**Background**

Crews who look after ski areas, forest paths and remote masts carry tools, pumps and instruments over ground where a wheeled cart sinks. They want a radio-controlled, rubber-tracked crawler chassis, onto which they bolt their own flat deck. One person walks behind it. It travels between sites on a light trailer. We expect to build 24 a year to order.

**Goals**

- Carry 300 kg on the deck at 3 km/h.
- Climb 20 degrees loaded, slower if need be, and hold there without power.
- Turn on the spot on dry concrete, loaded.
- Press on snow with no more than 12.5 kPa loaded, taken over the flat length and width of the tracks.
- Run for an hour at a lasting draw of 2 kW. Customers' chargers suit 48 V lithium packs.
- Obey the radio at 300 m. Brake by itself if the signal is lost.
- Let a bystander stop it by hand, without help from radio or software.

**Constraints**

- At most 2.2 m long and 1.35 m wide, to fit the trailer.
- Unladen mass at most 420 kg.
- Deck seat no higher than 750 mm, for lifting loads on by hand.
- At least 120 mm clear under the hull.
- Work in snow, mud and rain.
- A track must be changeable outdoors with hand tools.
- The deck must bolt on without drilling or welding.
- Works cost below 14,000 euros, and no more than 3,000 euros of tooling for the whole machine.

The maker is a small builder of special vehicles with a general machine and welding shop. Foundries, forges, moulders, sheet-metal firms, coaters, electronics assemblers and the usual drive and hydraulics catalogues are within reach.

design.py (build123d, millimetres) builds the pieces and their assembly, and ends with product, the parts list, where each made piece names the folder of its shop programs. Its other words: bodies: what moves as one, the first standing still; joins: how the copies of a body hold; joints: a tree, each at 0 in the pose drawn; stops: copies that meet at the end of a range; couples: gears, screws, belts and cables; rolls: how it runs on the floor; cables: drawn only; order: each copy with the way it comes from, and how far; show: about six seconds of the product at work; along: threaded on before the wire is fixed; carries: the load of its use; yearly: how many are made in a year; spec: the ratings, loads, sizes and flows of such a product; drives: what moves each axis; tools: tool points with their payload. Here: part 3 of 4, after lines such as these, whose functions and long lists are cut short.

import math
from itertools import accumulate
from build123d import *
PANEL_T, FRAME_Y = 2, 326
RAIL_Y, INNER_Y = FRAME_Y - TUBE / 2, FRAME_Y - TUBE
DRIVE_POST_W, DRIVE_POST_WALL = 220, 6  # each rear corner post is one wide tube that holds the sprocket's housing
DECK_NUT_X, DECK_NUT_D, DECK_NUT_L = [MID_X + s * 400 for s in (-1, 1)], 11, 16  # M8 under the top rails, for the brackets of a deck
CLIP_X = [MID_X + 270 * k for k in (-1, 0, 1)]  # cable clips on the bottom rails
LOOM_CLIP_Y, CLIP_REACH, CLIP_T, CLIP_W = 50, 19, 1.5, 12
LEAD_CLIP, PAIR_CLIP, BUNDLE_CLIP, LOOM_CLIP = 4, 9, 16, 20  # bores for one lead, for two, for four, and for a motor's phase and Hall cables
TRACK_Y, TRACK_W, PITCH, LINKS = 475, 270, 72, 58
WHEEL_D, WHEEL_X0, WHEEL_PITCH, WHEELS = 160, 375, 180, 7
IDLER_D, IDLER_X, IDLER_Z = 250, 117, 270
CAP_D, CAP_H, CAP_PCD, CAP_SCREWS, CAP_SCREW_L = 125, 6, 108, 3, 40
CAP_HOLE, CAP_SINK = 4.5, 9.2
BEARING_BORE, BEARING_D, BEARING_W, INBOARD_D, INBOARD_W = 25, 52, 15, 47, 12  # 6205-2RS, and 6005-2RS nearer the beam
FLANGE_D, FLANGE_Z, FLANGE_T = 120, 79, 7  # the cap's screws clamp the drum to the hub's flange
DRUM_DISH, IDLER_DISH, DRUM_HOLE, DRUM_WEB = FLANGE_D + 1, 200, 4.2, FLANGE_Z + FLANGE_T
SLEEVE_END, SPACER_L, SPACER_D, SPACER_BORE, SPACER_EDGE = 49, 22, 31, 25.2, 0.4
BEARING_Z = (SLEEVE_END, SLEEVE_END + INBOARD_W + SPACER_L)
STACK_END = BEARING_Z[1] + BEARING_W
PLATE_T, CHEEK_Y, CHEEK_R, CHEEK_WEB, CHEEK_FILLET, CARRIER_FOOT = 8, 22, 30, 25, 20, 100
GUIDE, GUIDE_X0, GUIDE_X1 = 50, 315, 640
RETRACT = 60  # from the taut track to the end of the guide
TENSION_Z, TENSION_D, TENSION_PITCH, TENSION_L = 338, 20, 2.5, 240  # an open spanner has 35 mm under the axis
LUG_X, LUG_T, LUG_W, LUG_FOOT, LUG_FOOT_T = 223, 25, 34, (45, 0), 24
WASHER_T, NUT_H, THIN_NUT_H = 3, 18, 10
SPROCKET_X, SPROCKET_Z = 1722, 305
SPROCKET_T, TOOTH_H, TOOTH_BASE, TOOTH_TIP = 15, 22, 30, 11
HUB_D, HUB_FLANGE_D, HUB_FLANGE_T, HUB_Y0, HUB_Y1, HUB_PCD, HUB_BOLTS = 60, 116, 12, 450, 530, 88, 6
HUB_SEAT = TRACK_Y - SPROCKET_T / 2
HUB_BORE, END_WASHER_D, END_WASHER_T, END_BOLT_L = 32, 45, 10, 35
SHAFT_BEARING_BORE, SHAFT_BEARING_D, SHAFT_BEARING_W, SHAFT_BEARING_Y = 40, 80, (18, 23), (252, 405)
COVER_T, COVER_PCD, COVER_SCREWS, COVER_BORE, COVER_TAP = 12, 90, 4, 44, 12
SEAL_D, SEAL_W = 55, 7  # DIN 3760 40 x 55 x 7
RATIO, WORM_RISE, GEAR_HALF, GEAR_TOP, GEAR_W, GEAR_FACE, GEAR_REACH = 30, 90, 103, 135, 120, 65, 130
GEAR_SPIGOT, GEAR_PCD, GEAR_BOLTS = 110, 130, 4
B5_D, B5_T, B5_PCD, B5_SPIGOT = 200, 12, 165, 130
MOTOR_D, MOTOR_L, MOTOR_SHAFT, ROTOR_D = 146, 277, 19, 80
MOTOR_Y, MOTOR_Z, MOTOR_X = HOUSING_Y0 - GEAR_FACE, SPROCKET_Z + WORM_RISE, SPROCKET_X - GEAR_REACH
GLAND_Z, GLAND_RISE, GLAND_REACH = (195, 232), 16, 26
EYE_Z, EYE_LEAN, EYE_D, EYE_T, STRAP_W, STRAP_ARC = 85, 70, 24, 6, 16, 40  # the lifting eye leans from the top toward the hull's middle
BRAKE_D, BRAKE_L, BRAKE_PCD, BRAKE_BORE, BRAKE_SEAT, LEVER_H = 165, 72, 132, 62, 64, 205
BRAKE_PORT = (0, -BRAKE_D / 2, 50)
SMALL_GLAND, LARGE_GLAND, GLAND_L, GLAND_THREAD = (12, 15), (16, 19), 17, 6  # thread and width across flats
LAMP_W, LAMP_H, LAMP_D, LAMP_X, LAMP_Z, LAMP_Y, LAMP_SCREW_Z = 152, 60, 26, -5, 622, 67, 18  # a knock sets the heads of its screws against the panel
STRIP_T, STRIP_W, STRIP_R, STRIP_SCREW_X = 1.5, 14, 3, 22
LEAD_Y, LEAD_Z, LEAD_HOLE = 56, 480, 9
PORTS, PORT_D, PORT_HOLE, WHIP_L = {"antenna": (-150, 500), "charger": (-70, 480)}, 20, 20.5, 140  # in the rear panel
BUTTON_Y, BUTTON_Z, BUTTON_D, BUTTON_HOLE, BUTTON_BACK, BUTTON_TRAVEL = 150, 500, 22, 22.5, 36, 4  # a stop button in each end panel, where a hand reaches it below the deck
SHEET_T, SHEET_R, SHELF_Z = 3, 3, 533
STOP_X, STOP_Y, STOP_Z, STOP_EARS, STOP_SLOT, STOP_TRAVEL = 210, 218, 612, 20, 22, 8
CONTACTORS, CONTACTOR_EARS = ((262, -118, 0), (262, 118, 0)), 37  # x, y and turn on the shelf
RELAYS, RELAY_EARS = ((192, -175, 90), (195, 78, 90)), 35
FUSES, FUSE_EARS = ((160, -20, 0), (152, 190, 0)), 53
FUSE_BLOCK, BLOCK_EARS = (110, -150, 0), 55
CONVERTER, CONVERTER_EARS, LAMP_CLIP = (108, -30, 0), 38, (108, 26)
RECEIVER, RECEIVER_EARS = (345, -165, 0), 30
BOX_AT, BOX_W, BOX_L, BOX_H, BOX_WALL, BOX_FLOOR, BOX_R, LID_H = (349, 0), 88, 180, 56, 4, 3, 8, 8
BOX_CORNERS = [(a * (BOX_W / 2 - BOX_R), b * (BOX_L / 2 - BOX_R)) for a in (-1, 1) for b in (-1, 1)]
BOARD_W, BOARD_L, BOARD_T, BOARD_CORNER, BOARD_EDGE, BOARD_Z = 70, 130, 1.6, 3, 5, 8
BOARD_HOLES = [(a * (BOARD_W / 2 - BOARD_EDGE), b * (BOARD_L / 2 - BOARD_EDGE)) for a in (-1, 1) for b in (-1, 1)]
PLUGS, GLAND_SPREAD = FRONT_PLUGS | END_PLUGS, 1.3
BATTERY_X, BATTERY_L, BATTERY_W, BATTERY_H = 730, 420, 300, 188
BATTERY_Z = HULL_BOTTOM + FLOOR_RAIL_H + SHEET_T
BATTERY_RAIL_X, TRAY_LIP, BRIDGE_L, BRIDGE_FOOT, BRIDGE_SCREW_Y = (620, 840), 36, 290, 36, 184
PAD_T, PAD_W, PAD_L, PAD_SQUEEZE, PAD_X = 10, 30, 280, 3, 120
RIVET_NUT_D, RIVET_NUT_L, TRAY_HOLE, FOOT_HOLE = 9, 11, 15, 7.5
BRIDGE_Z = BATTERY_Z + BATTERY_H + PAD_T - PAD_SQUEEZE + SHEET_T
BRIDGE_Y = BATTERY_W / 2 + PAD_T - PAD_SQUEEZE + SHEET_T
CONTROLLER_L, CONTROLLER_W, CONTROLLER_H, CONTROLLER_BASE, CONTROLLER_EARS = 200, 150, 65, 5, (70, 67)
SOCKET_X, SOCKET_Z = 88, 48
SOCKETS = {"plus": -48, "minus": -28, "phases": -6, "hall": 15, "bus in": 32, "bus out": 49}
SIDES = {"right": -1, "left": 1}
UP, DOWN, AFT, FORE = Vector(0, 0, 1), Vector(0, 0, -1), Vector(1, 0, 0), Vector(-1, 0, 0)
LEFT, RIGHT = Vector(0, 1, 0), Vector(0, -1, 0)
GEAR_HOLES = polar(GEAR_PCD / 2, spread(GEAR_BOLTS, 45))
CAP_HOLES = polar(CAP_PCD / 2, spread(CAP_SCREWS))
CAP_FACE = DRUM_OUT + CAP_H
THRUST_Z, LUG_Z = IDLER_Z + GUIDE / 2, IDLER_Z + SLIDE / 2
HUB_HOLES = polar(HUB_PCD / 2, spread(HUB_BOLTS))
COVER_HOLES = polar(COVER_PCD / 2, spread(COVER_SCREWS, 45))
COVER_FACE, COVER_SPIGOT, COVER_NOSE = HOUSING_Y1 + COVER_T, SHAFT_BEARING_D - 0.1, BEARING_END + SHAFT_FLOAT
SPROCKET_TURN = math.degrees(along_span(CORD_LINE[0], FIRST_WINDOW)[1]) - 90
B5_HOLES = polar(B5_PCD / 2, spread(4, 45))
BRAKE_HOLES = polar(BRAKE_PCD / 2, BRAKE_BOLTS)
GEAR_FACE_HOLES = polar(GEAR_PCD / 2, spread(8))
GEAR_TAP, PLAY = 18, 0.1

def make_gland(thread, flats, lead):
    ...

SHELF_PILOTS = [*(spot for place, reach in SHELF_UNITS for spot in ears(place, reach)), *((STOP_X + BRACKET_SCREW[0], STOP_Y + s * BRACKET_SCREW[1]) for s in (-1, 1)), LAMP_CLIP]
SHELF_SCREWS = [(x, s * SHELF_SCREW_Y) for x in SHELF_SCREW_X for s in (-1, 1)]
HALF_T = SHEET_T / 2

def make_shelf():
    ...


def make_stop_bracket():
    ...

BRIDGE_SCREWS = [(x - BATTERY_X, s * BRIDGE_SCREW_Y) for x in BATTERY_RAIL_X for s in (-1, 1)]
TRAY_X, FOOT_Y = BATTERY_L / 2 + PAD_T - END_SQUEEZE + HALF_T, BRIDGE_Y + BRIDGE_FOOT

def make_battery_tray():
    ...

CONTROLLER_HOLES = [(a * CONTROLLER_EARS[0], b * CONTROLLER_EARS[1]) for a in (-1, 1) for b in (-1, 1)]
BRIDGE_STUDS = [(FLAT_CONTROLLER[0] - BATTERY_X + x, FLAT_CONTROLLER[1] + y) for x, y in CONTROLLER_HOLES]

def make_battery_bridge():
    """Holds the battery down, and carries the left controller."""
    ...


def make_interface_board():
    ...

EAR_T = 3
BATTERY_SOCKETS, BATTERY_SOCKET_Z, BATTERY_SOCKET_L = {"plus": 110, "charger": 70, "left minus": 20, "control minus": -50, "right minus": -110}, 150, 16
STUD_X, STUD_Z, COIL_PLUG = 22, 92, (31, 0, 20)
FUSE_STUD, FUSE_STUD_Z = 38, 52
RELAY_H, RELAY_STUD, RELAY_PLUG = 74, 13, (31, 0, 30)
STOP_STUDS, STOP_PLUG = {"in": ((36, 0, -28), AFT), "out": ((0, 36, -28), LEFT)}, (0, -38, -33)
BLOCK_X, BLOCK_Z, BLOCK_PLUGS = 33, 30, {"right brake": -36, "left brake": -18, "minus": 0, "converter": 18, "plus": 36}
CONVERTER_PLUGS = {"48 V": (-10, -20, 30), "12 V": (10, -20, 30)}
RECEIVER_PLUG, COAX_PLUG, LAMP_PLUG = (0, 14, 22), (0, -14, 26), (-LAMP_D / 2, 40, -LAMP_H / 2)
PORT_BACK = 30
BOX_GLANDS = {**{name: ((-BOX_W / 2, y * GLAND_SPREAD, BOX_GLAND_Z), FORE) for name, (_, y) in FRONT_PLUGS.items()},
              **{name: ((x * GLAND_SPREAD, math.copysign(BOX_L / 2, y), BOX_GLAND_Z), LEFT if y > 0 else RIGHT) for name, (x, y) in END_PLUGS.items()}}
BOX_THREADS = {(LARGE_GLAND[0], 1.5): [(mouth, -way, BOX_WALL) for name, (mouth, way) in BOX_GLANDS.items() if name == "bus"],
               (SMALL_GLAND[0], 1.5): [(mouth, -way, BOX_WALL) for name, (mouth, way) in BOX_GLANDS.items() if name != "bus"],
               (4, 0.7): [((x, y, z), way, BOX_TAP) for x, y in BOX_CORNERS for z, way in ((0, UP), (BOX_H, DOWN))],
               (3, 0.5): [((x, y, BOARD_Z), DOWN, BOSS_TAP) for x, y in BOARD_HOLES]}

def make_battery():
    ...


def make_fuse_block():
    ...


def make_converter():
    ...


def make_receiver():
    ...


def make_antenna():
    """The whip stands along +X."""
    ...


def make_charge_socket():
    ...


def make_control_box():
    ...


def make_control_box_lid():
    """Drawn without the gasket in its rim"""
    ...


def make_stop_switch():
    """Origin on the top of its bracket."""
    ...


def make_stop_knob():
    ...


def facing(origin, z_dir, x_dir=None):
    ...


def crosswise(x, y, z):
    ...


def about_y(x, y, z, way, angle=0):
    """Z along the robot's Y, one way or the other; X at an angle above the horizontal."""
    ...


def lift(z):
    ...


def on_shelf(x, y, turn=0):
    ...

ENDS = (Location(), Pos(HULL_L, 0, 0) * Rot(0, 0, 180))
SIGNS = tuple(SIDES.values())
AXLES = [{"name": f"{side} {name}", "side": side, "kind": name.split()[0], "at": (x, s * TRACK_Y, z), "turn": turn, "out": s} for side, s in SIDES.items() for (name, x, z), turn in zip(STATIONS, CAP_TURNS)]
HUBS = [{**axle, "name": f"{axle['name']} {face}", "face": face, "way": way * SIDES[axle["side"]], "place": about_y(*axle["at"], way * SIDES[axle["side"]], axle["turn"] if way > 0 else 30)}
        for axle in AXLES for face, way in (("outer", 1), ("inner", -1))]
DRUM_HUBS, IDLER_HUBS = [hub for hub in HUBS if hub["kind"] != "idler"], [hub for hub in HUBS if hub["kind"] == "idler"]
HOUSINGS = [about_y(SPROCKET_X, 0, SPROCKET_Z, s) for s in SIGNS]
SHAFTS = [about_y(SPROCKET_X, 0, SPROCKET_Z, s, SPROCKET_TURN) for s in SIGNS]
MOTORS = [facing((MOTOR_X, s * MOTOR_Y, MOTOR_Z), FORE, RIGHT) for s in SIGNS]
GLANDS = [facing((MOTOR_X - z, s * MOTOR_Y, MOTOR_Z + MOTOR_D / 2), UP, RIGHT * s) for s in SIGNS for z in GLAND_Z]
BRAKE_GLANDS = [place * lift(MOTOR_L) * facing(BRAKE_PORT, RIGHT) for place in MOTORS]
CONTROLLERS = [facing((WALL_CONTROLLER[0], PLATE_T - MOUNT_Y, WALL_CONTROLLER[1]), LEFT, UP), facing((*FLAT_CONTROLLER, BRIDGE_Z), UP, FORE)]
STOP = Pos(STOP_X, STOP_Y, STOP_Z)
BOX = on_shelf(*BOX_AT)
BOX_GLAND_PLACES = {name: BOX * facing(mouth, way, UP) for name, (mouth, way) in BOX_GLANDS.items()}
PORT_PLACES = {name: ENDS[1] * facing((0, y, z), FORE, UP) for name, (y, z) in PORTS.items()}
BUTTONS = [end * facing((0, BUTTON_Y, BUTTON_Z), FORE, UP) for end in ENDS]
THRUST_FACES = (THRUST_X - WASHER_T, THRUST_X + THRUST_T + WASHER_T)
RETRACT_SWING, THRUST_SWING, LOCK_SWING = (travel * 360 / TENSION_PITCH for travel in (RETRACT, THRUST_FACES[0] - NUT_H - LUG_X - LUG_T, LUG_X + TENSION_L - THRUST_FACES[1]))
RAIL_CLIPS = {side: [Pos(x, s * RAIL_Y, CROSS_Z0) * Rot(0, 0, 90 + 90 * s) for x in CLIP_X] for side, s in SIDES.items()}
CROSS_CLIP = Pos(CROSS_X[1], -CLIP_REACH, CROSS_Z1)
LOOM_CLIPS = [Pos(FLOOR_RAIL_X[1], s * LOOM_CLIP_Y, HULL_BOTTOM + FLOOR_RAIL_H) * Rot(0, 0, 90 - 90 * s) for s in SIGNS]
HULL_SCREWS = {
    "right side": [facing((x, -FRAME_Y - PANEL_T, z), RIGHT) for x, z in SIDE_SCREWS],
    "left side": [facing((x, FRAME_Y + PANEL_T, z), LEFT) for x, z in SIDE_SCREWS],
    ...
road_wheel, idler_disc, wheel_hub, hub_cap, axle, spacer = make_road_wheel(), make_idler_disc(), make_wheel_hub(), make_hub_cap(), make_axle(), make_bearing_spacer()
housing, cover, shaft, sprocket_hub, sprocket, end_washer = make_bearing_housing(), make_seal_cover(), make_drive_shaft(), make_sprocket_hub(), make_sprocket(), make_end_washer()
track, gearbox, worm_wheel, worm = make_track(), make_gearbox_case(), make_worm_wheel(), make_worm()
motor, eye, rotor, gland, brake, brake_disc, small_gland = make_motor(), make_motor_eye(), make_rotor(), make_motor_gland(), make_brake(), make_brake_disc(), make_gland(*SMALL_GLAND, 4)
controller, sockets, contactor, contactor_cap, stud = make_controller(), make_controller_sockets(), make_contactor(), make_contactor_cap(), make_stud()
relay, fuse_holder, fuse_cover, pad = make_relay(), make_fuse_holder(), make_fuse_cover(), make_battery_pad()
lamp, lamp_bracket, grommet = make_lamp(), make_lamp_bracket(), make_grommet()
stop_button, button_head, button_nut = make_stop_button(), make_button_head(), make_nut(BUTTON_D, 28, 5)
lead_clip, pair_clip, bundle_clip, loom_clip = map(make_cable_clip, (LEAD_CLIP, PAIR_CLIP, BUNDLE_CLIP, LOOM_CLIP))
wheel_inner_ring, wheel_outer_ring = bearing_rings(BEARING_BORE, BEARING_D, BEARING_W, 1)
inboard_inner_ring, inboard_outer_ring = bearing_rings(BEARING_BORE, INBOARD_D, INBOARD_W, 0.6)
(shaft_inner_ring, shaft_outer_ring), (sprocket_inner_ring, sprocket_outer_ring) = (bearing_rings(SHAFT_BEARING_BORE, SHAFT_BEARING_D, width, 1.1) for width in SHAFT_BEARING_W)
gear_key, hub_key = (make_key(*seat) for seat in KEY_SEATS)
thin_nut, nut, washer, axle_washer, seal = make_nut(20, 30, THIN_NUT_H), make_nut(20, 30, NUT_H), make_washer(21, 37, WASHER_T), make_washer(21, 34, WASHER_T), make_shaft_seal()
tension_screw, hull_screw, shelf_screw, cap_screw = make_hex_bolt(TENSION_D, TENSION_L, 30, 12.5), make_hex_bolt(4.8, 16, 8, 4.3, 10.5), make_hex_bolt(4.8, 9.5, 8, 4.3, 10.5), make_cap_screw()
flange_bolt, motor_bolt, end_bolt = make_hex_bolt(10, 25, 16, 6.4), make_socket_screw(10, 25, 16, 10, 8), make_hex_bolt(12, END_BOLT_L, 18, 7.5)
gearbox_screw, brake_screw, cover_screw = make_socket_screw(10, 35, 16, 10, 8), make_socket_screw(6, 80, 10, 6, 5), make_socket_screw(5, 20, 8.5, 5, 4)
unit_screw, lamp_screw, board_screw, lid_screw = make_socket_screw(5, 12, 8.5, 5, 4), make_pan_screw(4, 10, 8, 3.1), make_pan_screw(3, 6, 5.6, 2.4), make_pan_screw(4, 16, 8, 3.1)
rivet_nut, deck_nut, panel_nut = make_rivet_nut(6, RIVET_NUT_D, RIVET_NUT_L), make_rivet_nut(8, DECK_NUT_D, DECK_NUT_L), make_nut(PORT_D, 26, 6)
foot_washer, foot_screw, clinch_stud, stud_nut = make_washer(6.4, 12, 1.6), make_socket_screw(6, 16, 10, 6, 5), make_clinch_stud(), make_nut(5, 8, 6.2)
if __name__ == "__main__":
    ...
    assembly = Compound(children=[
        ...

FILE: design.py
        *[h["place"] * idler_disc for h in IDLER_HUBS],  # Idler disc
        *[h["place"] * wheel_hub for h in HUBS],  # Wheel hub
        *[h["place"] * lift(BEARING_Z[0]) * inboard_inner_ring for h in HUBS],  # Inboard bearing inner ring
        *[h["place"] * lift(BEARING_Z[0]) * inboard_outer_ring for h in HUBS],  # Inboard bearing outer ring
        *[h["place"] * lift(BEARING_Z[1]) * wheel_inner_ring for h in HUBS],  # Wheel bearing inner ring
        *[h["place"] * lift(BEARING_Z[1]) * wheel_outer_ring for h in HUBS],  # Wheel bearing outer ring
        *[h["place"] * lift(SLEEVE_END + INBOARD_W) * spacer for h in HUBS],  # Bearing spacer
        *[about_y(*a["at"], -a["out"]) * lift(STACK_END) * axle_washer for a in AXLES],  # Axle washer
        *[about_y(*a["at"], -a["out"]) * lift(STACK_END + WASHER_T) * thin_nut for a in AXLES],  # Axle nut
        *[h["place"] * hub_cap for h in HUBS],  # Hub cap
        *[h["place"] * Pos(x, y, CAP_FACE - (CAP_SINK - 8.96) / 2) * cap_screw for h in HUBS for x, y in CAP_HOLES],  # Cap screw
        *[place * housing for place in HOUSINGS],  # Bearing housing
        *[place * cover for place in HOUSINGS],  # Seal cover
        *[place * lift(COVER_FACE - SEAL_W) * seal for place in HOUSINGS],  # Shaft seal
        *[place * Pos(x, y, COVER_FACE) * cover_screw for place in HOUSINGS for x, y in COVER_HOLES],  # Cover screw
        *[place * lift(SHAFT_BEARING_Y[0]) * shaft_inner_ring for place in HOUSINGS],  # Shaft bearing inner ring
        *[place * lift(SHAFT_BEARING_Y[0]) * shaft_outer_ring for place in HOUSINGS],  # Shaft bearing outer ring
        *[place * lift(SHAFT_BEARING_Y[1]) * sprocket_inner_ring for place in HOUSINGS],  # Sprocket bearing inner ring
        *[place * lift(SHAFT_BEARING_Y[1]) * sprocket_outer_ring for place in HOUSINGS],  # Sprocket bearing outer ring
        *[place * shaft for place in SHAFTS],  # Drive shaft
        *[place * gear_key for place in SHAFTS],  # Gear key
        *[place * hub_key for place in SHAFTS],  # Hub key
        *[place * sprocket_hub for place in SHAFTS],  # Sprocket hub
        *[place * lift(HUB_SEAT) * sprocket for place in SHAFTS],  # Sprocket
        *[place * Pos(x, y, HUB_SEAT + SPROCKET_T) * flange_bolt for place in SHAFTS for x, y in HUB_HOLES],  # Sprocket bolt
        *[place * lift(HUB_Y1) * end_washer for place in SHAFTS],  # End washer
        *[place * lift(HUB_Y1 + END_WASHER_T) * end_bolt for place in SHAFTS],  # End bolt
        *[Pos(0, s * TRACK_Y, 0) * track for s in SIGNS],  # Track
        *[Pos(SPROCKET_X, s * MOTOR_Y, SPROCKET_Z) * gearbox for s in SIGNS],  # Gearbox
        *[place * lift(MOTOR_Y) * worm_wheel for place in SHAFTS],  # Worm wheel
        *[place * worm for place in MOTORS],  # Worm
        *[about_y(SPROCKET_X + x, s * (INNER_Y + DRIVE_POST_WALL), SPROCKET_Z + z, s) * gearbox_screw for s in SIGNS for x, z in GEAR_HOLES],  # Gearbox screw
        *[place * motor for place in MOTORS],  # Motor
        *[place * rotor for place in MOTORS],  # Motor rotor
        *[place * lift(EYE_Z) * Rot(0, 0, 90 - s * EYE_LEAN) * eye for place, s in zip(MOTORS, SIGNS)],  # Motor eye
        *[place * gland for place in GLANDS],  # Motor gland
        *[place * Pos(x, y, B5_T) * motor_bolt for place in MOTORS for x, y in B5_HOLES],  # Motor screw
        *[place * lift(MOTOR_L) * brake for place in MOTORS],  # Brake
        *[place * lift(MOTOR_L) * brake_disc for place in MOTORS],  # Brake disc
        *[place * small_gland for place in BRAKE_GLANDS],  # Brake gland
        *[place * Pos(x, y, MOTOR_L + BRAKE_SEAT) * brake_screw for place in MOTORS for x, y in BRAKE_HOLES],  # Brake screw
        Pos(BATTERY_X, 0, BATTERY_Z) * make_battery_tray(),  # Battery tray-1
        Pos(BATTERY_X, 0, BATTERY_Z) * make_battery(),  # Battery-1
        Pos(BATTERY_X, 0, BATTERY_Z) * make_battery_bridge(),  # Battery bridge-1
        *[Pos(BATTERY_X + x, y, BATTERY_Z - SHEET_T) * rivet_nut for x, y in BRIDGE_SCREWS],  # Rivet nut
        *[Pos(BATTERY_X + x, y, BATTERY_Z + SHEET_T) * foot_washer for x, y in BRIDGE_SCREWS],  # Bridge washer
        *[Pos(BATTERY_X + x, y, BATTERY_Z + SHEET_T + 1.6) * foot_screw for x, y in BRIDGE_SCREWS],  # Bridge screw
        *[Pos(BATTERY_X + x, y, BRIDGE_Z - SHEET_T) * clinch_stud for x, y in BRIDGE_STUDS],  # Clinch stud
        *[Pos(BATTERY_X + x, y, BRIDGE_Z + CONTROLLER_BASE) * stud_nut for x, y in BRIDGE_STUDS],  # Stud nut
        *[Pos(BATTERY_X + s * PAD_X, 0, BRIDGE_Z - SHEET_T - PAD_T) * pad for s in SIGNS],  # Battery pad
        *[facing((BATTERY_X, s * (BRIDGE_Y - SHEET_T), BATTERY_Z + BATTERY_H - PAD_W), RIGHT * s, UP) * pad for s in SIGNS],  # Battery pad
        *[facing((BATTERY_X + s * (TRAY_X - HALF_T), 0, BATTERY_Z + TRAY_LIP - 1 - PAD_W / 2), FORE * s, UP) * pad for s in SIGNS],  # Battery pad
        *[place * controller for place in CONTROLLERS],  # Motor controller
        *[place * sockets for place in CONTROLLERS],  # Controller sockets
        *[CONTROLLERS[0] * Pos(x, y, CONTROLLER_BASE) * unit_screw for x, y in CONTROLLER_HOLES],  # Unit screw
        *[STOP * Pos(0, s * STOP_EARS, 0) * unit_screw for s in SIGNS],  # Unit screw
        lift(SHELF_Z) * make_shelf(),  # Shelf-1
        *[Pos(x, y, SHELF_Z) * shelf_screw for x, y in SHELF_SCREWS],  # Shelf screw
        *[Pos(x, y, SHELF_Z + EAR_T) * shelf_screw for x, y in SHELF_PILOTS],  # Shelf screw
        on_shelf(STOP_X, STOP_Y) * make_stop_bracket(),  # Stop bracket-1
        STOP * make_stop_switch(),  # Stop switch-1
        STOP * make_stop_knob(),  # Stop knob-1
        *[on_shelf(*place) * contactor for place in CONTACTORS],  # Contactor
        *[on_shelf(*place) * contactor_cap for place in CONTACTORS],  # Contactor cap
        *[on_shelf(*place) * Pos(s * STUD_X, 0, STUD_Z - 14) * stud for place in CONTACTORS for s in SIGNS],  # Contactor terminal
        *[on_shelf(*place) * relay for place in RELAYS],  # Brake relay
        *[on_shelf(*place) * fuse_holder for place in FUSES],  # Fuse holder
        *[on_shelf(*place) * fuse_cover for place in FUSES],  # Fuse cover
        on_shelf(*CONVERTER) * make_converter(),  # Converter-1
        on_shelf(*FUSE_BLOCK) * make_fuse_block(),  # Fuse block-1
        on_shelf(*RECEIVER) * make_receiver(),  # Receiver-1
        BOX * make_control_box(),  # Control box-1
        BOX * lift(BOX_H) * make_control_box_lid(),  # Control box lid-1
        *[BOX * Pos(x, y, BOX_H + LID_H) * lid_screw for x, y in BOX_CORNERS],  # Lid screw
        *[BOX * facing((x, y, -SHEET_T), DOWN) * lamp_screw for x, y in BOX_CORNERS],  # Box screw
        *[place * small_gland for name, place in BOX_GLAND_PLACES.items() if name != "bus"],  # Box gland
        BOX_GLAND_PLACES["bus"] * make_gland(*LARGE_GLAND, 8),  # Bus gland-1
        BOX * lift(BOARD_Z) * make_interface_board(),  # Interface board-1
        *[BOX * Pos(x, y, BOARD_Z + BOARD_T) * board_screw for x, y in BOARD_HOLES],  # Board screw
        PORT_PLACES["antenna"] * make_antenna(),  # Antenna-1
        PORT_PLACES["charger"] * make_charge_socket(),  # Charge socket-1
        *[place * facing((0, 0, -PANEL_T), DOWN) * panel_nut for place in PORT_PLACES.values()],  # Panel nut
        *[place * stop_button for place in BUTTONS],  # Stop button
        *[place * button_head for place in BUTTONS],  # Button head
        *[place * facing((0, 0, -PANEL_T), DOWN) * button_nut for place in BUTTONS],  # Button nut
        *[end * Pos(LAMP_X, 0, LAMP_Z) * lamp for end in ENDS],  # Lamp
        *[end * Pos(0, s * LAMP_Y, 0) * lamp_bracket for end in ENDS for s in SIGNS],  # Lamp bracket

        *[end * crosswise(LAMP_X + STRIP_T, s * LAMP_Y, LAMP_Z + k * LAMP_SCREW_Z) * lamp_screw for end in ENDS for s in SIGNS for k in SIGNS],  # Lamp screw
        *[end * crosswise(0, LEAD_Y, LEAD_Z) * grommet for end in ENDS],  # Grommet
        on_shelf(*LAMP_CLIP) * lead_clip,  # Lead clip-1
        *[place * pair_clip for place in RAIL_CLIPS["right"]],  # Pair clip
        *[place * bundle_clip for place in (*RAIL_CLIPS["left"], CROSS_CLIP)],  # Bundle clip
        *[place * loom_clip for place in LOOM_CLIPS],  # Loom clip
    ])


# ================================================================ product
def copies(name, count, first=1):
    return [f"{name}-{k}" for k in range(first, first + count)]


def nth(name, count, k):
    """The k-th set of so many copies."""
    return copies(name, count, k * count + 1)


def put(names, way=None, travel=0, **more):
    return {"put": [names] if isinstance(names, str) else names, **({"from": list(way), "travel": travel} if way else {}), **more}


def made(name, material, finish, **more):
    return name, {"folder": name.lower().replace(" ", "_"), "material": material, "finish": finish, **more}


def male(d, pitch, length):
    return [{"male": True, "d": d, "pitch": pitch, "from": [0, 0, 0], "to": [0, 0, -length]}]


def tapped(d, pitch, holes):
    return [{"male": False, "d": d, "pitch": pitch, "from": list(Vector(mouth)), "to": list(Vector(mouth) + along * depth)} for mouth, along, depth in holes]


EXTRUSION, STRUCTURAL, SHEET, STEEL = "aluminium 6063-T6", "aluminium 6061-T6", "aluminium 5052-H32", "mild steel S235"
SLIDE_STEEL = "structural steel S355"
BLACK, BLACK_PLASTIC = "#222224 paint", "#2a2a2c plastic"
GEARBOX = f"worm gearbox reducer size 090, {RATIO}:1, 80B5 input, 35 H7 hollow output, oil-filled with bearings and lip seals"
MOTOR = "brushless DC motor 48 V 2000 W 1500 rpm 12.7 N m, 80B5, Hall sensors, winding thermistor, two shaft ends"
BRAKE = "spring-applied brake 23 N m, coil 48 V 40 W, with hand release"
CONTROLLER = "brushless motor controller 48 V, 50 A rated, 100 A peak, Hall and thermistor inputs, RS-485, IP65"
CONTACTOR = "DC contactor 48 V 100 A, coil 12 V 4 W, with precharge resistor"
FUSE = "DC fuse 80 V 80 A in a covered holder"
STOP_SWITCH = "emergency stop battery disconnect switch 80 V 250 A, latching mushroom head, with normally closed auxiliary contact 3 A"
STOP_BUTTON = "emergency stop button for a 22 mm hole, latching 40 mm head, normally closed contact 3 A, IP67, with gasket"
CONTROL_BOX = f"IP66 enclosure {BOX_L} x {BOX_W} x {BOX_H + LID_H} with clear lid, gasket and brass inserts, supplied tapped for its glands"
# name of each bearing's pieces, what is bought, and the grams of its inner and outer ring
BEARINGS = [("Wheel", "sealed ball bearing 6205-2RS C3 25x52x15", 60, 70), ("Inboard", "sealed ball bearing 6005-2RS C3 25x47x12", 38, 42),
            ("Shaft", "sealed ball bearing 6208-2RS C3 40x80x18", 180, 190), ("Sprocket", "spherical roller bearing 22208 C3 40x80x23", 300, 230)]
PIECES = dict([
    *(made(name, EXTRUSION, BLACK) for name in ("Top rail", "End rail", "Floor rail", "Battery rail", "Right corner post", "Left corner post", "Mid post", "Shelf ledge")),
    # What carries the tracks' loads is 6061, which keeps 115 MPa beside a weld.
    *(made(name, STRUCTURAL, BLACK) for name in ("Bottom rail", "Right drive post", "Left drive post", "Drive strut", "Front cross tube", "Rear cross tube", "Beam", "Beam nose cap", "Tension guide",
                                                "Guide collar", "Axle sleeve", "Thrust lug")),
    *(made(name, SHEET, BLACK) for name in ("Outrigger cap", "Beam tail cap", "Guide cap", "Wheel cheek", "Carrier cheek", "Side panel", "End panel", "Rear panel", "Floor", "Shelf", "Battery tray")),
    made("Controller mount", SHEET, BLACK, threads=tapped(5, 0.8, [((y, x, PLATE_T), DOWN, PLATE_T) for x, y in CONTROLLER_HOLES])),
    made("Battery bridge", SHEET, BLACK),
    made("Stop bracket", SHEET, "aluminium"),
    made("Lamp bracket", "stainless steel 304", "stainless steel"),
    made("Slide tube", SLIDE_STEEL, BLACK),
    made("Idler head", STEEL, BLACK),
    made("Slide lug", STEEL, BLACK, threads=tapped(TENSION_D, TENSION_PITCH, [((0, 0, TENSION_Z - LUG_Z), AFT, LUG_T)])),
    *(made(name, "HDPE", BLACK_PLASTIC) for name in ("Road wheel", "Idler disc")),
    made("Wheel hub", STRUCTURAL, "#262628 anodised aluminium", threads=tapped(4, 0.7, [((x, y, DRUM_WEB), DOWN, FLANGE_T) for x, y in CAP_HOLES])),
    made("Hub cap", "acetal (POM)", "#333335 plastic"),
    made("Axle", "steel C45", "zinc steel"),
    made("Bearing spacer", "free-cutting steel 11SMnPb30", "zinc steel"),
    *(made(name, STRUCTURAL, "#262628 anodised aluminium") for name in ("Bearing housing", "Seal cover")),
    made("Drive shaft", "alloy steel 42CrMo4", "blackened steel"),
    made("Sprocket", "wear steel 450 HB", "#2e2a28 paint"),
    made("Sprocket hub", "steel C45", BLACK),
    made("End washer", STEEL, BLACK),
    made("Battery pad", "foam", "black rubber"),  # self-adhesive, closed-cell
    made("Interface board", "FR4", "green"),
]) | {
    "Track": {"bought": f"rubber track {TRACK_W} x {PITCH} x {LINKS}, snow tread, aramid cords and cross rods", "material": "rubber NR", "finish": "#454549 rubber", "grams": 39000},
    "Gearbox": {"bought": GEARBOX, "material": "aluminium A380", "finish": "#2456a6 paint", "grams": 7000,
                "threads": tapped(10, 1.5, [((x, s * GEAR_FACE, z), RIGHT * s, GEAR_TAP) for s in SIGNS for x, z in GEAR_FACE_HOLES] + [((-GEAR_REACH, y, WORM_RISE + z), AFT, B5_T) for y, z in B5_HOLES])},
    "Worm wheel": {"bought": GEARBOX, "material": "phosphor bronze", "finish": "bronze", "grams": 4600},
    "Worm": {"bought": GEARBOX, "material": "case-hardening steel 16MnCr5", "finish": "steel", "grams": 1400},
    "Motor": {"bought": MOTOR, "material": "aluminium A380", "finish": "#1b1b1e paint", "grams": 9500,
              "threads": tapped(6, 1, [((x, y, MOTOR_L), DOWN, 20) for x, y in BRAKE_HOLES]) + tapped(20, 1.5, [((0, MOTOR_D / 2, z), RIGHT, 12) for z in GLAND_Z])},
    "Motor rotor": {"bought": MOTOR, "material": "steel C45", "finish": "steel", "grams": 4500},
    "Motor eye": {"bought": MOTOR, "material": "steel DC01", "finish": "zinc steel", "grams": 30},
    "Motor gland": {"bought": "elbow cable gland M20x1.5", "material": "PA6", "finish": "black plastic", "grams": 20, "threads": male(20, 1.5, 9)},
    "Brake": {"bought": BRAKE, "material": "steel C45", "finish": "zinc steel", "grams": 4600, "threads": tapped(12, 1.5, [(BRAKE_PORT, LEFT, 9)])},
    **{name: {"bought": f"cable gland M{d}x1.5", "material": "PA6", "finish": "black plastic", "grams": grams, "threads": male(d, 1.5, GLAND_THREAD)}
       for name, d, grams in (("Brake gland", SMALL_GLAND[0], 4), ("Box gland", SMALL_GLAND[0], 4), ("Bus gland", LARGE_GLAND[0], 7))},
    "Brake disc": {"bought": BRAKE, "material": "steel C45", "finish": "blackened steel", "grams": 500},
    **{f"{name} bearing {ring} ring": {"bought": bought, "material": "bearing steel 100Cr6", "finish": "steel", "grams": grams}
       for name, bought, *weights in BEARINGS for ring, grams in zip(("inner", "outer"), weights)},
    "Shaft seal": {"bought": "radial lip seal DIN 3760 40x55x7", "material": "rubber NBR", "finish": "black rubber", "grams": 14},
    "Gear key": {"bought": "parallel key DIN 6885 A 10x8x100", "material": "steel C45", "finish": "steel", "grams": 61},
    "Hub key": {"bought": "parallel key DIN 6885 A 10x8x70", "material": "steel C45", "finish": "steel", "grams": 43},
    # Axle nuts and all machine screws in metal threads are set with threadlocker.
    "Axle nut": {"bought": "ISO4035 M20x1.5"},
    "Axle washer": {"bought": "small washer ISO 7092 21x34x3", "material": "steel C45", "finish": "zinc steel", "grams": 13},
    "Tension screw": {"bought": f"ISO4017 M20x{TENSION_L}", "finish": "blackened steel"},  # it stands fast in the slide's lug, and tensioning draws its head tighter
    "Thrust washer": {"bought": "ISO7089 M20", "finish": "blackened steel"},
    "Thrust nut": {"bought": "ISO4032 M20", "finish": "blackened steel"},  # turned against the thrust lug, it pushes the idler out
    "Lock nut": {"bought": "ISO4032 M20", "finish": "blackened steel"},  # slackened to set the tension, then run up behind the lug
    "Hull screw": {"bought": "hex washer head tapping screw ISO 7053 ST4.8x16", "material": "stainless steel 304", "finish": "stainless steel", "grams": 3,
                   "threads": male(4.8, -1.6, 16)},
    "Shelf screw": {"bought": "hex washer head tapping screw ISO 7053 ST4.8x9.5 F, flat end", "material": "stainless steel 304", "finish": "stainless steel", "grams": 2,
                    "threads": male(4.8, -1.6, 9.5)},
    "Cap screw": {"bought": f"ISO10642 M4x{CAP_SCREW_L}", "finish": "stainless steel"},
    "Cover screw": {"bought": "ISO4762 M5x20"},
    "Sprocket bolt": {"bought": "ISO4017 M10x25", "finish": "blackened steel"},
    "End bolt": {"bought": f"ISO4017 M12x{END_BOLT_L}", "finish": "blackened steel"},
    "Gearbox screw": {"bought": "ISO4762 M10x35"},
    "Motor screw": {"bought": "ISO4762 M10x25", "finish": "zinc steel"},
    "Brake screw": {"bought": "ISO4762 M6x80", "finish": "blackened steel"},
    "Rivet nut": {"bought": "rivet nut M6, flat head", "material": "steel DC01", "finish": "zinc steel", "grams": 4, "threads": tapped(6, 1, [((0, 0, 1.5), DOWN, RIVET_NUT_L + 1.5)])},
    "Deck nut": {"bought": "rivet nut M8, flat head", "material": "steel DC01", "finish": "zinc steel", "grams": 7, "threads": tapped(8, 1.25, [((0, 0, 1.5), DOWN, DECK_NUT_L + 1.5)])},
    "Bridge washer": {"bought": "ISO7089 M6"},
    "Bridge screw": {"bought": "ISO4762 M6x16"},
    "Clinch stud": {"bought": "STUD M5x16"},
    "Stud nut": {"bought": "ISO7040 M5"},
    "Unit screw": {"bought": "ISO4762 M5x12"},
    "Lamp screw": {"bought": "ISO7045 M4x10"},
    "Board screw": {"bought": "ISO7045 M3x6"},
    "Box screw": {"bought": "ISO7045 M4x10"},
    "Lid screw": {"bought": "ISO7045 M4x16", "finish": "stainless steel"},
    "Control box": {"bought": CONTROL_BOX, "material": "PC V0", "finish": "#3a3c40 plastic", "grams": 220, "threads": [thread for (d, pitch), holes in BOX_THREADS.items() for thread in tapped(d, pitch, holes)]},
    "Control box lid": {"bought": CONTROL_BOX, "material": "PC V0", "finish": "clear", "grams": 75},
    "Antenna": {"bought": "bulkhead whip antenna 2.4 GHz 3 dBi, IP67, with gasket and RP-SMA socket", "material": "ASA", "finish": "black plastic", "grams": 45, "threads": male(PORT_D, 1.5, 12)},
    "Charge socket": {"bought": "two-pole panel socket 60 V 20 A, IP67, keyed, with gasket and screw cap", "material": "PA6-GF30 V0", "finish": "black plastic", "grams": 30, "threads": male(PORT_D, 1.5, 12)},
    "Panel nut": {"bought": "locknut M20x1.5", "material": "PA6", "finish": "black plastic", "grams": 2, "threads": tapped(PORT_D, 1.5, [((0, 0, 0), UP, 6)])},
    "Battery": {"bought": "sealed LiFePO4 battery pack 48 V 50 Ah, IP65, with protection board for 100 A and 200 A peak, thermistor, 150 A fuse, fused charge inlet and two handles", "material": "ABS V0", "finish": "#303236 plastic", "grams": 22000},
    "Motor controller": {"bought": CONTROLLER, "material": "aluminium A380", "finish": "#dcdde0 paint", "grams": 1500},
    "Controller sockets": {"bought": CONTROLLER, "material": "PA6-GF30 V0", "finish": "black plastic", "grams": 150},
    "Contactor": {"bought": CONTACTOR, "material": "steel DC01", "finish": "zinc steel", "grams": 480},
    "Contactor cap": {"bought": CONTACTOR, "material": "bakelite", "finish": "#e8802a plastic", "grams": 110},
    "Contactor terminal": {"bought": CONTACTOR, "material": "copper", "finish": "nickel", "grams": 20},
    "Brake relay": {"bought": "two-pole DC relay 48 V 10 A, coil 12 V 1.8 W, with arc suppression", "material": "PBT-GF30 V0", "finish": "black plastic", "grams": 200},
    "Fuse holder": {"bought": FUSE, "material": "PBT-GF30 V0", "finish": "black plastic", "grams": 220},
    "Fuse cover": {"bought": FUSE, "material": "PC V0", "finish": "#f2d81c plastic", "grams": 15},
    "Fuse block": {"bought": "covered blade fuse block 58 V with negative bus, three 3 A fuses", "material": "PBT-GF30 V0", "finish": "black plastic", "grams": 150},
    "Converter": {"bought": "DC-DC converter 48 V to 12 V 60 W, potted", "material": "aluminium A380", "finish": "aluminium", "grams": 110},
    "Receiver": {"bought": "waterproof radio receiver 2.4 GHz, 9 channels, 5 V, 1 km, with failsafe and RP-SMA socket", "material": "ABS", "finish": "black plastic", "grams": 25},
    "Stop switch": {"bought": STOP_SWITCH, "material": "PA6-GF30 V0", "finish": "black plastic", "grams": 330, "threads": tapped(5, 0.8, [((0, s * STOP_EARS, -SHEET_T), DOWN, 10) for s in SIGNS])},
    "Stop knob": {"bought": STOP_SWITCH, "material": "PA6", "finish": "#c8202a plastic", "grams": 45},
    "Stop button": {"bought": STOP_BUTTON, "material": "PA6-GF30 V0", "finish": "#f2d81c plastic", "grams": 30, "threads": male(BUTTON_D, 1.5, 12)},
    "Button head": {"bought": STOP_BUTTON, "material": "PA6", "finish": "#c8202a plastic", "grams": 16},
    "Button nut": {"bought": "locknut M22x1.5", "material": "PA6", "finish": "black plastic", "grams": 2, "threads": tapped(BUTTON_D, 1.5, [((0, 0, 0), UP, 5)])},
    "Lamp": {"bought": "red LED marker lamp 12 V 2 W", "material": "acrylic", "finish": "#d3262c plastic", "grams": 140,
             "threads": tapped(4, 0.7, [((0, a * LAMP_Y, b * LAMP_SCREW_Z), FORE, 10) for a in SIGNS for b in SIGNS])},
    **{name: {"bought": f"P-clip {d} mm", "material": "PA6", "finish": "black plastic", "grams": grams}
       for name, d, grams in (("Lead clip", LEAD_CLIP, 1), ("Pair clip", PAIR_CLIP, 1), ("Bundle clip", BUNDLE_CLIP, 1), ("Loom clip", LOOM_CLIP, 2))},
    "Grommet": {"bought": "rubber grommet 9 mm for a 4 mm lead", "material": "rubber EPDM", "finish": "black rubber", "grams": 1},
}

# ---------------------------------------------------------------- bodies and joints
for k, hub in enumerate(HUBS):
    hub["drum"] = f"Idler disc-{IDLER_HUBS.index(hub) + 1}" if hub in IDLER_HUBS else f"Road wheel-{DRUM_HUBS.index(hub) + 1}"
    hub["inner rings"], hub["outer rings"] = ([f"{name} bearing {ring} ring-{k + 1}" for name in ("Inboard", "Wheel")] for ring in ("inner", "outer"))
    hub["hub"], hub["spacer"], hub["cap"], hub["screws"] = f"Wheel hub-{k + 1}", f"Bearing spacer-{k + 1}", f"Hub cap-{k + 1}", nth("Cap screw", CAP_SCREWS, k)
    hub["axle"], hub["washer"], hub["nut"] = (f"{name}-{k // 2 + 1}" for name in ("Axle", "Axle washer", "Axle nut"))


def shaft_rings(ring, n):
    return [f"{name} bearing {ring} ring-{n}" for name in ("Shaft", "Sprocket")]


# The tracks travel with their sprockets; as belts they are listed with the frame
BODIES, JOINTS, COUPLES, DRIVES, STOPS, JOINS = {"frame": ["Bottom rail-1"]}, [], [], [], [], []
for k, (side, s) in enumerate(SIDES.items()):
    n, y = k + 1, s * TRACK_Y
    idlers = [hub for hub in IDLER_HUBS if hub["side"] == side]
    BODIES[f"{side} sprocket"] = [*(f"{name}-{n}" for name in ("Drive shaft", "Gear key", "Hub key", "Sprocket hub", "Sprocket", "End washer", "End bolt", "Worm wheel")),
                                  *nth("Sprocket bolt", HUB_BOLTS, k), *shaft_rings("inner", n)]
    BODIES[f"{side} rotor"] = [f"{name}-{n}" for name in ("Motor rotor", "Worm", "Brake disc")]
    BODIES[f"{side} slide"] = [*(f"{name}-{n}" for name in ("Slide tube", "Idler head", "Slide lug", "Tension screw")), *(idlers[0][part] for part in ("axle", "washer", "nut")),
                               *(copy for hub in idlers for copy in (*hub["inner rings"], hub["spacer"]))]
    BODIES[f"{side} thrust nut"], BODIES[f"{side} lock nut"] = [f"Thrust nut-{n}"], [f"Lock nut-{n}"]
    thrust_washer, lock_washer = nth("Thrust washer", 2, k)
    JOINTS += [
        {"name": f"{side} sprocket", "type": "hinge", "on": "frame", "moves": f"{side} sprocket", "at": [SPROCKET_X, s * SHAFT_BEARING_Y[1], SPROCKET_Z], "axis": [0, 1, 0]},
        {"name": f"{side} rotor", "type": "hinge", "on": "frame", "moves": f"{side} rotor", "at": [MOTOR_X, s * MOTOR_Y, MOTOR_Z], "axis": [1, 0, 0]},
        {"name": f"{side} tension", "type": "slide", "on": "frame", "moves": f"{side} slide", "at": [GUIDE_X0, y, IDLER_Z], "axis": [1, 0, 0], "range": [0, RETRACT],
         "after": {f"{side} thrust nut": -RETRACT_SWING}, "holds_by": [f"Lock nut-{n}", lock_washer]},
        {"name": f"{side} thrust nut", "type": "screw", "on": f"{side} slide", "moves": f"{side} thrust nut", "at": [THRUST_FACES[0], y, TENSION_Z], "axis": [1, 0, 0], "pitch": TENSION_PITCH,
         "range": [-THRUST_SWING, 0], "after": {f"{side} lock nut": 720}},
        {"name": f"{side} lock nut", "type": "screw", "on": f"{side} slide", "moves": f"{side} lock nut", "at": [THRUST_FACES[1], y, TENSION_Z], "axis": [1, 0, 0], "pitch": TENSION_PITCH,
         "range": [0, LOCK_SWING], "comes_out": True},
    ]
    COUPLES.append({"follows": f"{side} rotor", "drive": f"{side} sprocket", "ratio": RATIO, "between": [f"Worm-{n}", f"Worm wheel-{n}"], "unit": True})
    # The range ends where a new belt is taut; as the belt stretches, the screw has 50 mm more to give
    STOPS += [{"joint": f"{side} tension", "at": 0, "between": [idlers[0]["drum"], f"Track-{n}"]}, {"joint": f"{side} tension", "at": RETRACT, "between": [f"Slide tube-{n}", f"Guide cap-{n}"]},
              {"joint": f"{side} thrust nut", "at": 0, "between": [f"Thrust nut-{n}", thrust_washer]}, {"joint": f"{side} thrust nut", "at": -THRUST_SWING, "between": [f"Thrust nut-{n}", f"Slide lug-{n}"]},
              {"joint": f"{side} lock nut", "at": 0, "between": [f"Lock nut-{n}", lock_washer]}]
    # 12.7 N m rated and 25.4 N m peak at the motor, through 30:1 at 75% efficiency; from rest, at 50%, the peak is 380 N m. 50 rpm is 3.0 km/h.
    # With 300 kg aboard, 670 in all, a side needs 45 N m on the level, 100 to speed up at 1 m/s2, 220 to climb 20 degrees, and 320 for the
    # seconds of a pivot on dry concrete (friction 0.8). On that slope it asks 180 of the brake's 690.
    DRIVES.append({"joint": f"{side} sprocket", "by": [f"Motor-{n}", f"Motor rotor-{n}"], "rated": 285, "peak": 570, "speed": 300, "brake": True})
    for hub in (hub for hub in HUBS if hub["side"] == side):
        BODIES[hub["name"]] = [hub["drum"], hub["hub"], hub["cap"], *hub["screws"], *hub["outer rings"]]
        JOINTS.append({"name": hub["name"], "type": "hinge", "on": f"{side} slide" if hub in idlers else "frame", "moves": hub["name"], "at": list((hub["place"] * lift(BEARING_Z[1])).position), "axis": [0, 1, 0]})
        COUPLES.append({"follows": hub["name"], "drive": f"{side} sprocket", "between": [hub["drum"], f"Sprocket-{n}"], "belt": f"Track-{n}"})
        JOINS += [[copy, hub["hub"], "press"] for copy in (*hub["outer rings"], hub["drum"])]

    # Welds of one side: the aluminium frame with 5356 filler, and the steel slide
    bottom, top, front, rear, beam_copy, guide_copy = f"Bottom rail-{n}", f"Top rail-{n}", f"{side.title()} corner post-1", f"{side.title()} drive post-1", f"Beam-{n}", f"Tension guide-{n}"
    posts, cross_tubes, sleeves = nth("Mid post", 2, k), ["Front cross tube-1", "Rear cross tube-1"], nth("Axle sleeve", WHEELS + 1, k)
    welds = [(bottom, [front, rear, *cross_tubes, "Floor rail-2", *copies("Battery rail", 2)]), (top, [front, rear, *posts, *copies("End rail", 2)]),
             (front, ["Floor rail-1"]), (rear, ["Floor rail-3"]), (cross_tubes[0], posts[:1]), (cross_tubes[1], [posts[1], f"Outrigger cap-{n}"]),
             (f"Drive strut-{n}", [bottom, cross_tubes[1], rear]), (f"Shelf ledge-{n}", [front, posts[0]]), (f"Beam nose cap-{n}", [cross_tubes[0], guide_copy]),
             (beam_copy, [*cross_tubes, guide_copy, f"Beam nose cap-{n}", f"Beam tail cap-{n}", *nth("Wheel cheek", 2, k), *nth("Carrier cheek", 2, k)]),
             (guide_copy, [cross_tubes[0], f"Guide cap-{n}", f"Guide collar-{n}", f"Thrust lug-{n}"]), (f"Slide tube-{n}", [f"Idler head-{n}", f"Slide lug-{n}"]),
             *((cheek, sleeves[:-1]) for cheek in nth("Wheel cheek", 2, k)), *((cheek, sleeves[-1:]) for cheek in nth("Carrier cheek", 2, k))]
    JOINS += [[other, one, "weld"] for one, others in welds for other in others]
    JOINS += [*([ring, f"Drive shaft-{n}", "press"] for ring in shaft_rings("inner", n)), [f"Shaft seal-{n}", f"Seal cover-{n}", "press"]]
    # The outer rings slide in with the shaft; a removable retaining compound keeps them from creeping in the aluminium.
    JOINS += [[ring, f"Bearing housing-{n}", "glue"] for ring in shaft_rings("outer", n)]
    JOINS += [[copy, top, "crimp"] for copy in nth("Deck nut", len(DECK_NUT_X), k)]
JOINS += [*(["Controller mount-1", rail_copy, "weld"] for rail_copy in ("Bottom rail-1", "Top rail-1")),
          *([copy, "Battery bridge-1", "glue"] for copy in copies("Battery pad", 4)), *([copy, "Battery tray-1", "glue"] for copy in copies("Battery pad", 2, 5)),
          *([copy, "Battery bridge-1", "press"] for copy in copies("Clinch stud", 4)),
          *([copy, f"Battery rail-{k + 1}", "crimp"] for k in range(2) for copy in nth("Rivet nut", 2, k))]
BODIES["stop knob"] = ["Stop knob-1"]
JOINTS.append({"name": "emergency stop", "type": "slide", "on": "frame", "moves": "stop knob", "at": [STOP_X, STOP_Y, STOP_Z], "axis": [0, 0, -1], "range": [0, STOP_TRAVEL], "holds_by": ["Stop switch-1", "Stop knob-1"]})
STOPS += [{"joint": "emergency stop", "at": at, "between": ["Stop knob-1", "Stop switch-1"]} for at in (0, STOP_TRAVEL)]
for k, (where, way) in enumerate((("front", AFT), ("rear", FORE))):
    BODIES[f"{where} button head"] = [f"Button head-{k + 1}"]
    JOINTS.append({"name": f"{where} stop", "type": "slide", "on": "frame", "moves": f"{where} button head", "at": list(BUTTONS[k].position), "axis": list(way), "range": [0, BUTTON_TRAVEL],
                   "holds_by": [f"Stop button-{k + 1}", f"Button head-{k + 1}"]})
    STOPS += [{"joint": f"{where} stop", "at": at, "between": [f"Button head-{k + 1}", f"Stop button-{k + 1}"]} for at in (0, BUTTON_TRAVEL)]

# ---------------------------------------------------------------- order of assembly
SCREW_STARTS = dict(zip(HULL_SCREWS, accumulate([1, *map(len, HULL_SCREWS.values())])))


def hull_screws(where):
    return copies("Hull screw", len(HULL_SCREWS[where]), SCREW_STARTS[where])


def beam_steps(k):
    n, sleeves = k + 1, nth("Axle sleeve", WHEELS + 1, k)
    return [
        *({"group": f"{name} set {n}", "steps": [put(nth(name, 2, k)[0]), put(some, LEFT, 80), put(nth(name, 2, k)[1], LEFT, 40)]} for name, some in (("Wheel cheek", sleeves[:-1]), ("Carrier cheek", sleeves[-1:]))),
        {"group": f"beam {n}", "steps": [put(f"Beam-{n}"), put(f"Beam nose cap-{n}", FORE, 20), put(f"Beam tail cap-{n}", AFT, 20), put(f"Tension guide-{n}", UP, 60), put(f"Guide cap-{n}", UP, 60),
                                         put(f"Guide collar-{n}", FORE, 40), put(f"Thrust lug-{n}", UP, 20), put(f"@Wheel cheek set {n}", DOWN, 30), put(f"@Carrier cheek set {n}", UP, 30)]},
        put(f"@beam {n}", DOWN, 200),
    ]


def wheel_group(hub):
    way, rings = LEFT * hub["way"], list(zip(hub["inner rings"], hub["outer rings"]))
    return {"group": hub["name"], "steps": [put(hub["hub"]), put(list(rings[0]), way, 80), put(hub["spacer"], way, 60), put(list(rings[1]), way, 50), put(hub["drum"], way, 75)]}


def wheel_steps(side, kind):
    """Both wheels hang by their noses on the sleeve while the axle goes through from outside; a key in its head holds it against the nut."""
    out = LEFT * SIDES[side]
    inner, outer = ([hub for hub in HUBS if (hub["side"], hub["kind"], hub["face"]) == (side, kind, face)] for face in ("inner", "outer"))
    away = DOWN if kind == "road" else UP
    steps = [*map(wheel_group, inner + outer), *(put("@" + hub["name"], path=[list(-out * 14), list(away * 200)]) for hub in inner), *(put("@" + hub["name"], out, 90) for hub in outer),
             put([hub["axle"] for hub in inner], out, 240), *(put([hub[part] for hub in inner], -out, 20) for part in ("washer", "nut"))]
    for hubs, way in ((inner, -out), (outer, out)):
        steps += [put([hub["cap"] for hub in hubs], path=[list(way * 17), list(away * 150)]),
                  put([copy for hub in hubs for copy in hub["screws"]], path=[list(way * (CAP_SCREW_L + 2)), list(away * 200), list(out * 60)])]
    return steps


def idler_steps(k, side):
    n, (front, rear) = k + 1, nth("Thrust washer", 2, k)
    return [
        {"group": f"slide {n}", "steps": [put(f"Slide tube-{n}"), put(f"Idler head-{n}", FORE, 20), put(f"Slide lug-{n}", UP, 20), put(f"Tension screw-{n}", FORE, TENSION_L + 5),
                                          put(f"Thrust nut-{n}", AFT, 125), put(front, AFT, 105), *wheel_steps(side, "idler")]},
        put(f"@slide {n}", FORE, 480), put(rear, AFT, 80), put(f"Lock nut-{n}", AFT, 75),
    ]


def drive_steps(k, side):
    n, out = k + 1, LEFT * SIDES[side]
    rings = list(zip(shaft_rings("inner", n), shaft_rings("outer", n)))
    return [
        put([f"Gearbox-{n}", f"Worm wheel-{n}", f"Worm-{n}"], path=[list(-out * 35), [-80, 0, 0], [0, 0, 480]]), put(nth("Gearbox screw", GEAR_BOLTS, k), out, 90),
        {"group": f"shaft {n}", "steps": [put(f"Drive shaft-{n}"), put(list(rings[0]), -out, 240), put(list(rings[1]), out, 130), put(f"Gear key-{n}", polar_y(SPROCKET_TURN), 20)]},
        put(f"@shaft {n}", out, 330),
        {"group": f"cover {n}", "steps": [put(f"Seal cover-{n}"), put(f"Shaft seal-{n}", out, 20)]},
        put(f"@cover {n}", out, 110), put(nth("Cover screw", COVER_SCREWS, k), out, 30), put(f"Hub key-{n}", polar_y(SPROCKET_TURN), 20),
        put(f"Sprocket hub-{n}", out, 90), put(f"End washer-{n}", out, 20), put(f"End bolt-{n}", out, 40), put(f"Sprocket-{n}", out, 85), put(nth("Sprocket bolt", HUB_BOLTS, k), out, 40),
        put([f"Motor-{n}", f"Motor rotor-{n}", f"Motor eye-{n}"], path=[[-48, 0, 0], list(-out * 35), [0, 0, 380]]), put(nth("Motor screw", 4, k), FORE, 30), put(nth("Motor gland", 2, k), UP, 20),
        put([f"Brake-{n}", f"Brake disc-{n}"], FORE, 60), put(nth("Brake screw", 3, k), FORE, 90), put(f"Brake gland-{n}", DOWN, 10),
    ]


def polar_y(angle):
    return Vector(math.cos(math.radians(angle)), 0, math.sin(math.radians(angle)))


ORDER = [
    put("Bottom rail-1"), put("Right corner post-1", FORE, 30), put("Right drive post-1", AFT, 30), put([*copies("Floor rail", 3), *copies("Battery rail", 2)], LEFT, 30),
    put("Bottom rail-2", LEFT, 30), put(["Left corner post-1", "Left drive post-1"], LEFT, 80), put(["Front cross tube-1", "Rear cross tube-1"], UP, 30), put(copies("Mid post", 4), UP, 30),
    put("Outrigger cap-1", RIGHT, 20), put("Outrigger cap-2", LEFT, 20), put([*copies("Drive strut", 2), "Controller mount-1"], UP, 400),
    put(copies("Top rail", 2), UP, 30), put(copies("End rail", 2), UP, 60), put("Shelf ledge-1", LEFT, 40), put("Shelf ledge-2", RIGHT, 40), *beam_steps(0), *beam_steps(1),
    put(copies("Deck nut", 2 * len(DECK_NUT_X)), DOWN, 25), put("Bearing housing-1", LEFT, 200), put("Bearing housing-2", RIGHT, 200),
    *(step for k, side in enumerate(SIDES) for step in (*drive_steps(k, side), *wheel_steps(side, "carrier"))),
    put(copies("Side panel", 2), UP, 480), put(hull_screws("right side"), RIGHT, 20), put(hull_screws("left side"), LEFT, 20), put("Floor-1", DOWN, 100), put(hull_screws("floor"), DOWN, 20),
    *(step for k, side in enumerate(SIDES) for step in (*wheel_steps(side, "road"), *idler_steps(k, side))),
    put(copies("Track", 2), in_place="wound"),  # each endless belt goes on from the side, round its sprocket and over the retracted idler
    *(put(some, path=[[0, 0, 35], list(RIGHT * s * 60), [0, 0, 430]]) for name, (side, s) in zip(("Pair clip", "Bundle clip"), SIDES.items())
      for some in (copies(name, len(CLIP_X)), hull_screws(f"{side} clips"))),
    put([*copies("Loom clip", 2), f"Bundle clip-{len(CLIP_X) + 1}"], UP, 480), put(hull_screws("loom clips"), UP, 480),
    put(["Motor controller-1", "Controller sockets-1"], LEFT, 90), put(copies("Unit screw", 4), LEFT, 100),
    put(copies("Rivet nut", 4), UP, 20), put("Battery tray-1", UP, 480), put(hull_screws("tray"), UP, 20), put(copies("Battery pad", 2, 5), UP, 480), put("Battery-1", UP, 480),
    {"group": "bridge", "steps": [put("Battery bridge-1"), put(copies("Clinch stud", 4), DOWN, 220), put(copies("Battery pad", 4), DOWN, 220),
                                  put(["Motor controller-2", "Controller sockets-2"], UP, 30), put(copies("Stud nut", 4), UP, 20)]},
    put("@bridge", UP, 480), put(copies("Bridge washer", 4), UP, 20), put(copies("Bridge screw", 4), UP, 20),
    {"group": "shelf", "steps": [
        put("Shelf-1"), put("Control box-1", UP, 20), put(copies("Box screw", 4), DOWN, 20), put("Interface board-1", UP, 60), put(copies("Board screw", 4), UP, 60),
        *(put(copy, BOX_GLANDS[name][1], 10) for copy, name in zip([*copies("Box gland", len(PLUGS) - 1), "Bus gland-1"], PLUGS)),
        put("Control box lid-1", UP, 20), put(copies("Lid screw", 4), UP, 20), put("Stop bracket-1", UP, 20),
        *(put([f"Contactor-{k + 1}", f"Contactor cap-{k + 1}", *nth("Contactor terminal", 2, k)], UP, 30) for k in range(2)), *(put([f"Fuse holder-{n}", f"Fuse cover-{n}"], UP, 30) for n in (1, 2)),
        put([*copies("Brake relay", 2), "Fuse block-1", "Converter-1", "Receiver-1", "Lead clip-1"], UP, 30), put(copies("Shelf screw", len(SHELF_PILOTS), len(SHELF_SCREWS) + 1), UP, 20),
        put(["Stop switch-1", "Stop knob-1"], AFT, 70), put(copies("Unit screw", 2, 5), UP, 14)]},
    put("@shelf", UP, 130), put(copies("Shelf screw", len(SHELF_SCREWS)), UP, 20),
    {"group": "front panel", "steps": [put("End panel-1"), put(["Stop button-1", "Button head-1"], FORE, 40), put("Button nut-1", AFT, 40)]},
    {"group": "rear panel", "steps": [put("Rear panel-1"), put(["Antenna-1", "Charge socket-1"], AFT, 35), put(copies("Panel nut", 2), FORE, 35),
                                      put(["Stop button-2", "Button head-2"], AFT, 40), put("Button nut-2", FORE, 40)]},
    *(step for k, (where, panel, way) in enumerate((("front", "@front panel", FORE), ("rear", "@rear panel", AFT))) for step in (
        put(panel, way, 40), put(hull_screws(where), way, 20), put(f"Grommet-{k + 1}", way, 20),
        {"group": f"{where} lamp", "steps": [put(f"Lamp-{k + 1}"), put(nth("Lamp bracket", 2, k), -way, 20), put(nth("Lamp screw", 4, k), -way, 20)]}, put(f"@{where} lamp", UP, 80))),
    put(hull_screws("lamps"), UP, 20),
]


# ---------------------------------------------------------------- harness
def end_on(place, point, way):
    """Where a cable leaves a terminal, and which way."""
    spot = (place * Pos(point)).position
    return spot, (place * Pos(Vector(point) + way)).position - spot


def cable(d, finish, start, *rest):
    """From one terminal to another, by way of plain points and of places that set its direction."""
    *between, end = rest
    stops = [start, *(stop if len(tuple(stop)) == 2 else (Vector(stop), None) for stop in between), (end[0], -end[1])]
    spots = [spot for spot, _ in stops]
    ways = [(spots[k + 1] - spot).normalized() + (spot - spots[k - 1]).normalized() if way is None else way for k, (spot, way) in enumerate(stops)]
    return {"d": d, "finish": finish, "through": [["frame", [round(v, 1) for v in spot], [round(v, 3) for v in way.normalized()]] for spot, way in zip(spots, ways)]}


def battery_socket(name):
    return end_on(Pos(BATTERY_X, 0, BATTERY_Z), (-BATTERY_L / 2 - BATTERY_SOCKET_L, BATTERY_SOCKETS[name], BATTERY_SOCKET_Z), FORE)


def controller_socket(k, name):
    return end_on(CONTROLLERS[k], (SOCKET_X, SOCKETS[name], SOCKET_Z), UP)


def box_lead(name):
    """From its plug on the board out through its gland."""
    return end_on(BOX, (*PLUGS[name], BOARD_Z + BOARD_T + 7), UP), *(end_on(BOX_GLAND_PLACES[name], (0, 0, z), UP) for z in (-GLAND_THREAD, GLAND_L))


def port(name):
    return end_on(PORT_PLACES[name], (0, 0, -PORT_BACK), DOWN)


def button_plug(k, rise):
    return end_on(BUTTONS[k], (rise, 0, -BUTTON_BACK), DOWN)


def fuse_stud(k, end, way):
    return end_on(on_shelf(*FUSES[k]), Vector(0, end * FUSE_STUD, FUSE_STUD_Z) + way * 6, way)


def contactor_stud(k, end, way):
    return end_on(on_shelf(*CONTACTORS[k]), Vector(end * STUD_X, 0, STUD_Z + 3) + way * 4, way)


def block_plug(name):
    return end_on(on_shelf(*FUSE_BLOCK), (BLOCK_X, BLOCK_PLUGS[name], BLOCK_Z), UP)


def converter_plug(name):
    return end_on(on_shelf(*CONVERTER), CONVERTER_PLUGS[name], UP)


def relay_plug(k, end):
    return end_on(on_shelf(*RELAYS[k]), (end * RELAY_STUD, 0, RELAY_H + 12), UP)


def gland_mouth(k, which):
    return end_on(GLANDS[2 * k + which], (GLAND_REACH, 0, GLAND_RISE), AFT)


def through(clips, d, shift=0, rise=0):
    """A cable's way through clips of bore d, from the front to the rear."""
    return [(Vector(spot), AFT) for spot in sorted(tuple((place * Pos(dx, CLIP_REACH + shift, CLIP_T + d / 2 + rise)).position) for place in clips for dx in (-CLIP_W, CLIP_W))]


def brake_lead(k):
    return end_on(BRAKE_GLANDS[k], (0, 0, GLAND_L), UP)


def lamp_lead(k):
    """From the inside of the end panel, through its grommet and up to the lamp."""
    spots = [(30, LEAD_Y, LEAD_Z), (12, LEAD_Y, LEAD_Z), (1, LEAD_Y, LEAD_Z), (-6, LEAD_Y, LEAD_Z), (-26, LEAD_Y - 2, LEAD_Z + 22), (-22, 44, 555)]
    return *((ENDS[k] * Pos(spot)).position for spot in spots), end_on(ENDS[k] * Pos(LAMP_X, 0, LAMP_Z), LAMP_PLUG, DOWN)


# 48 V, 42 A lasting and 200 A for 10 s: battery plus with its 150 A fuse, stop switch, then for each side an 80 A fuse, a contactor and a controller; each controller's minus returns to the battery. 16 mm2.
# The controllers hold the lasting draw to 2 kW between them, so the machine slows on a long climb and keeps its torque.
# Motors, 50 A rated and 100 A peak: three 10 mm2 phase cores, and seven cores for the Hall sensors and the winding's thermistor, by which the controller lowers the current from 120 C.
# 48 V, 3 A for the controls: a 10 mm2 lead behind the right 80 A fuse feeds the fuse block, with 3 A for the converter and for each brake.
# Brakes, 0.8 A each: two cores from the fuse block through a two-pole relay to each coil.
# 12 V, 5 A from the converter: the interface board, which switches both lamps, and both contactor coils and both relay coils through the stop switch's auxiliary contact and both stop buttons, in series.
# In the stop leads one core passes the three contacts in turn, and the other leads back.
# Once that other core goes dead, the board keeps the coils off until the operator arms it anew by radio, so that releasing a button starts nothing.
# The stop switch opens battery plus and, by that contact, all four coils: the contactors part the controllers from the bus and both brakes close, even while the motors generate downhill.
# 5 V, 0.1 A from the board's regulator: the receiver, whose coax leads to the antenna outside the rear panel, toward the operator who follows.
# The board mixes the channels and commands both controllers over RS-485. On loss of signal it brakes by the motors and drops all four coils; a watchdog drops them if the processor stalls.
# 58 V, 15 A from the charger: two 2.5 mm2 cores from the socket in the rear panel to the battery's fused inlet.
JACKET, RED, WHITE = "black rubber", "#c42a30 plastic", "#ececea plastic"
CABLES = [
    cable(9, JACKET, battery_socket("plus"), (455, 125, 400), (462, 170, 530), (415, 208, 596), (320, 218, 592), end_on(STOP, *STOP_STUDS["in"])),
    cable(9, JACKET, end_on(STOP, *STOP_STUDS["out"]), (201.5, 274.5, 584), (181, 283, 584), (160.5, 274.5, 584), (Vector(152, 254, 585), RIGHT), fuse_stud(1, 1, LEFT)),
    cable(9, JACKET, fuse_stud(1, 1, FORE), (100, 182, 585), (100, 66, 585), fuse_stud(0, 1, FORE)),
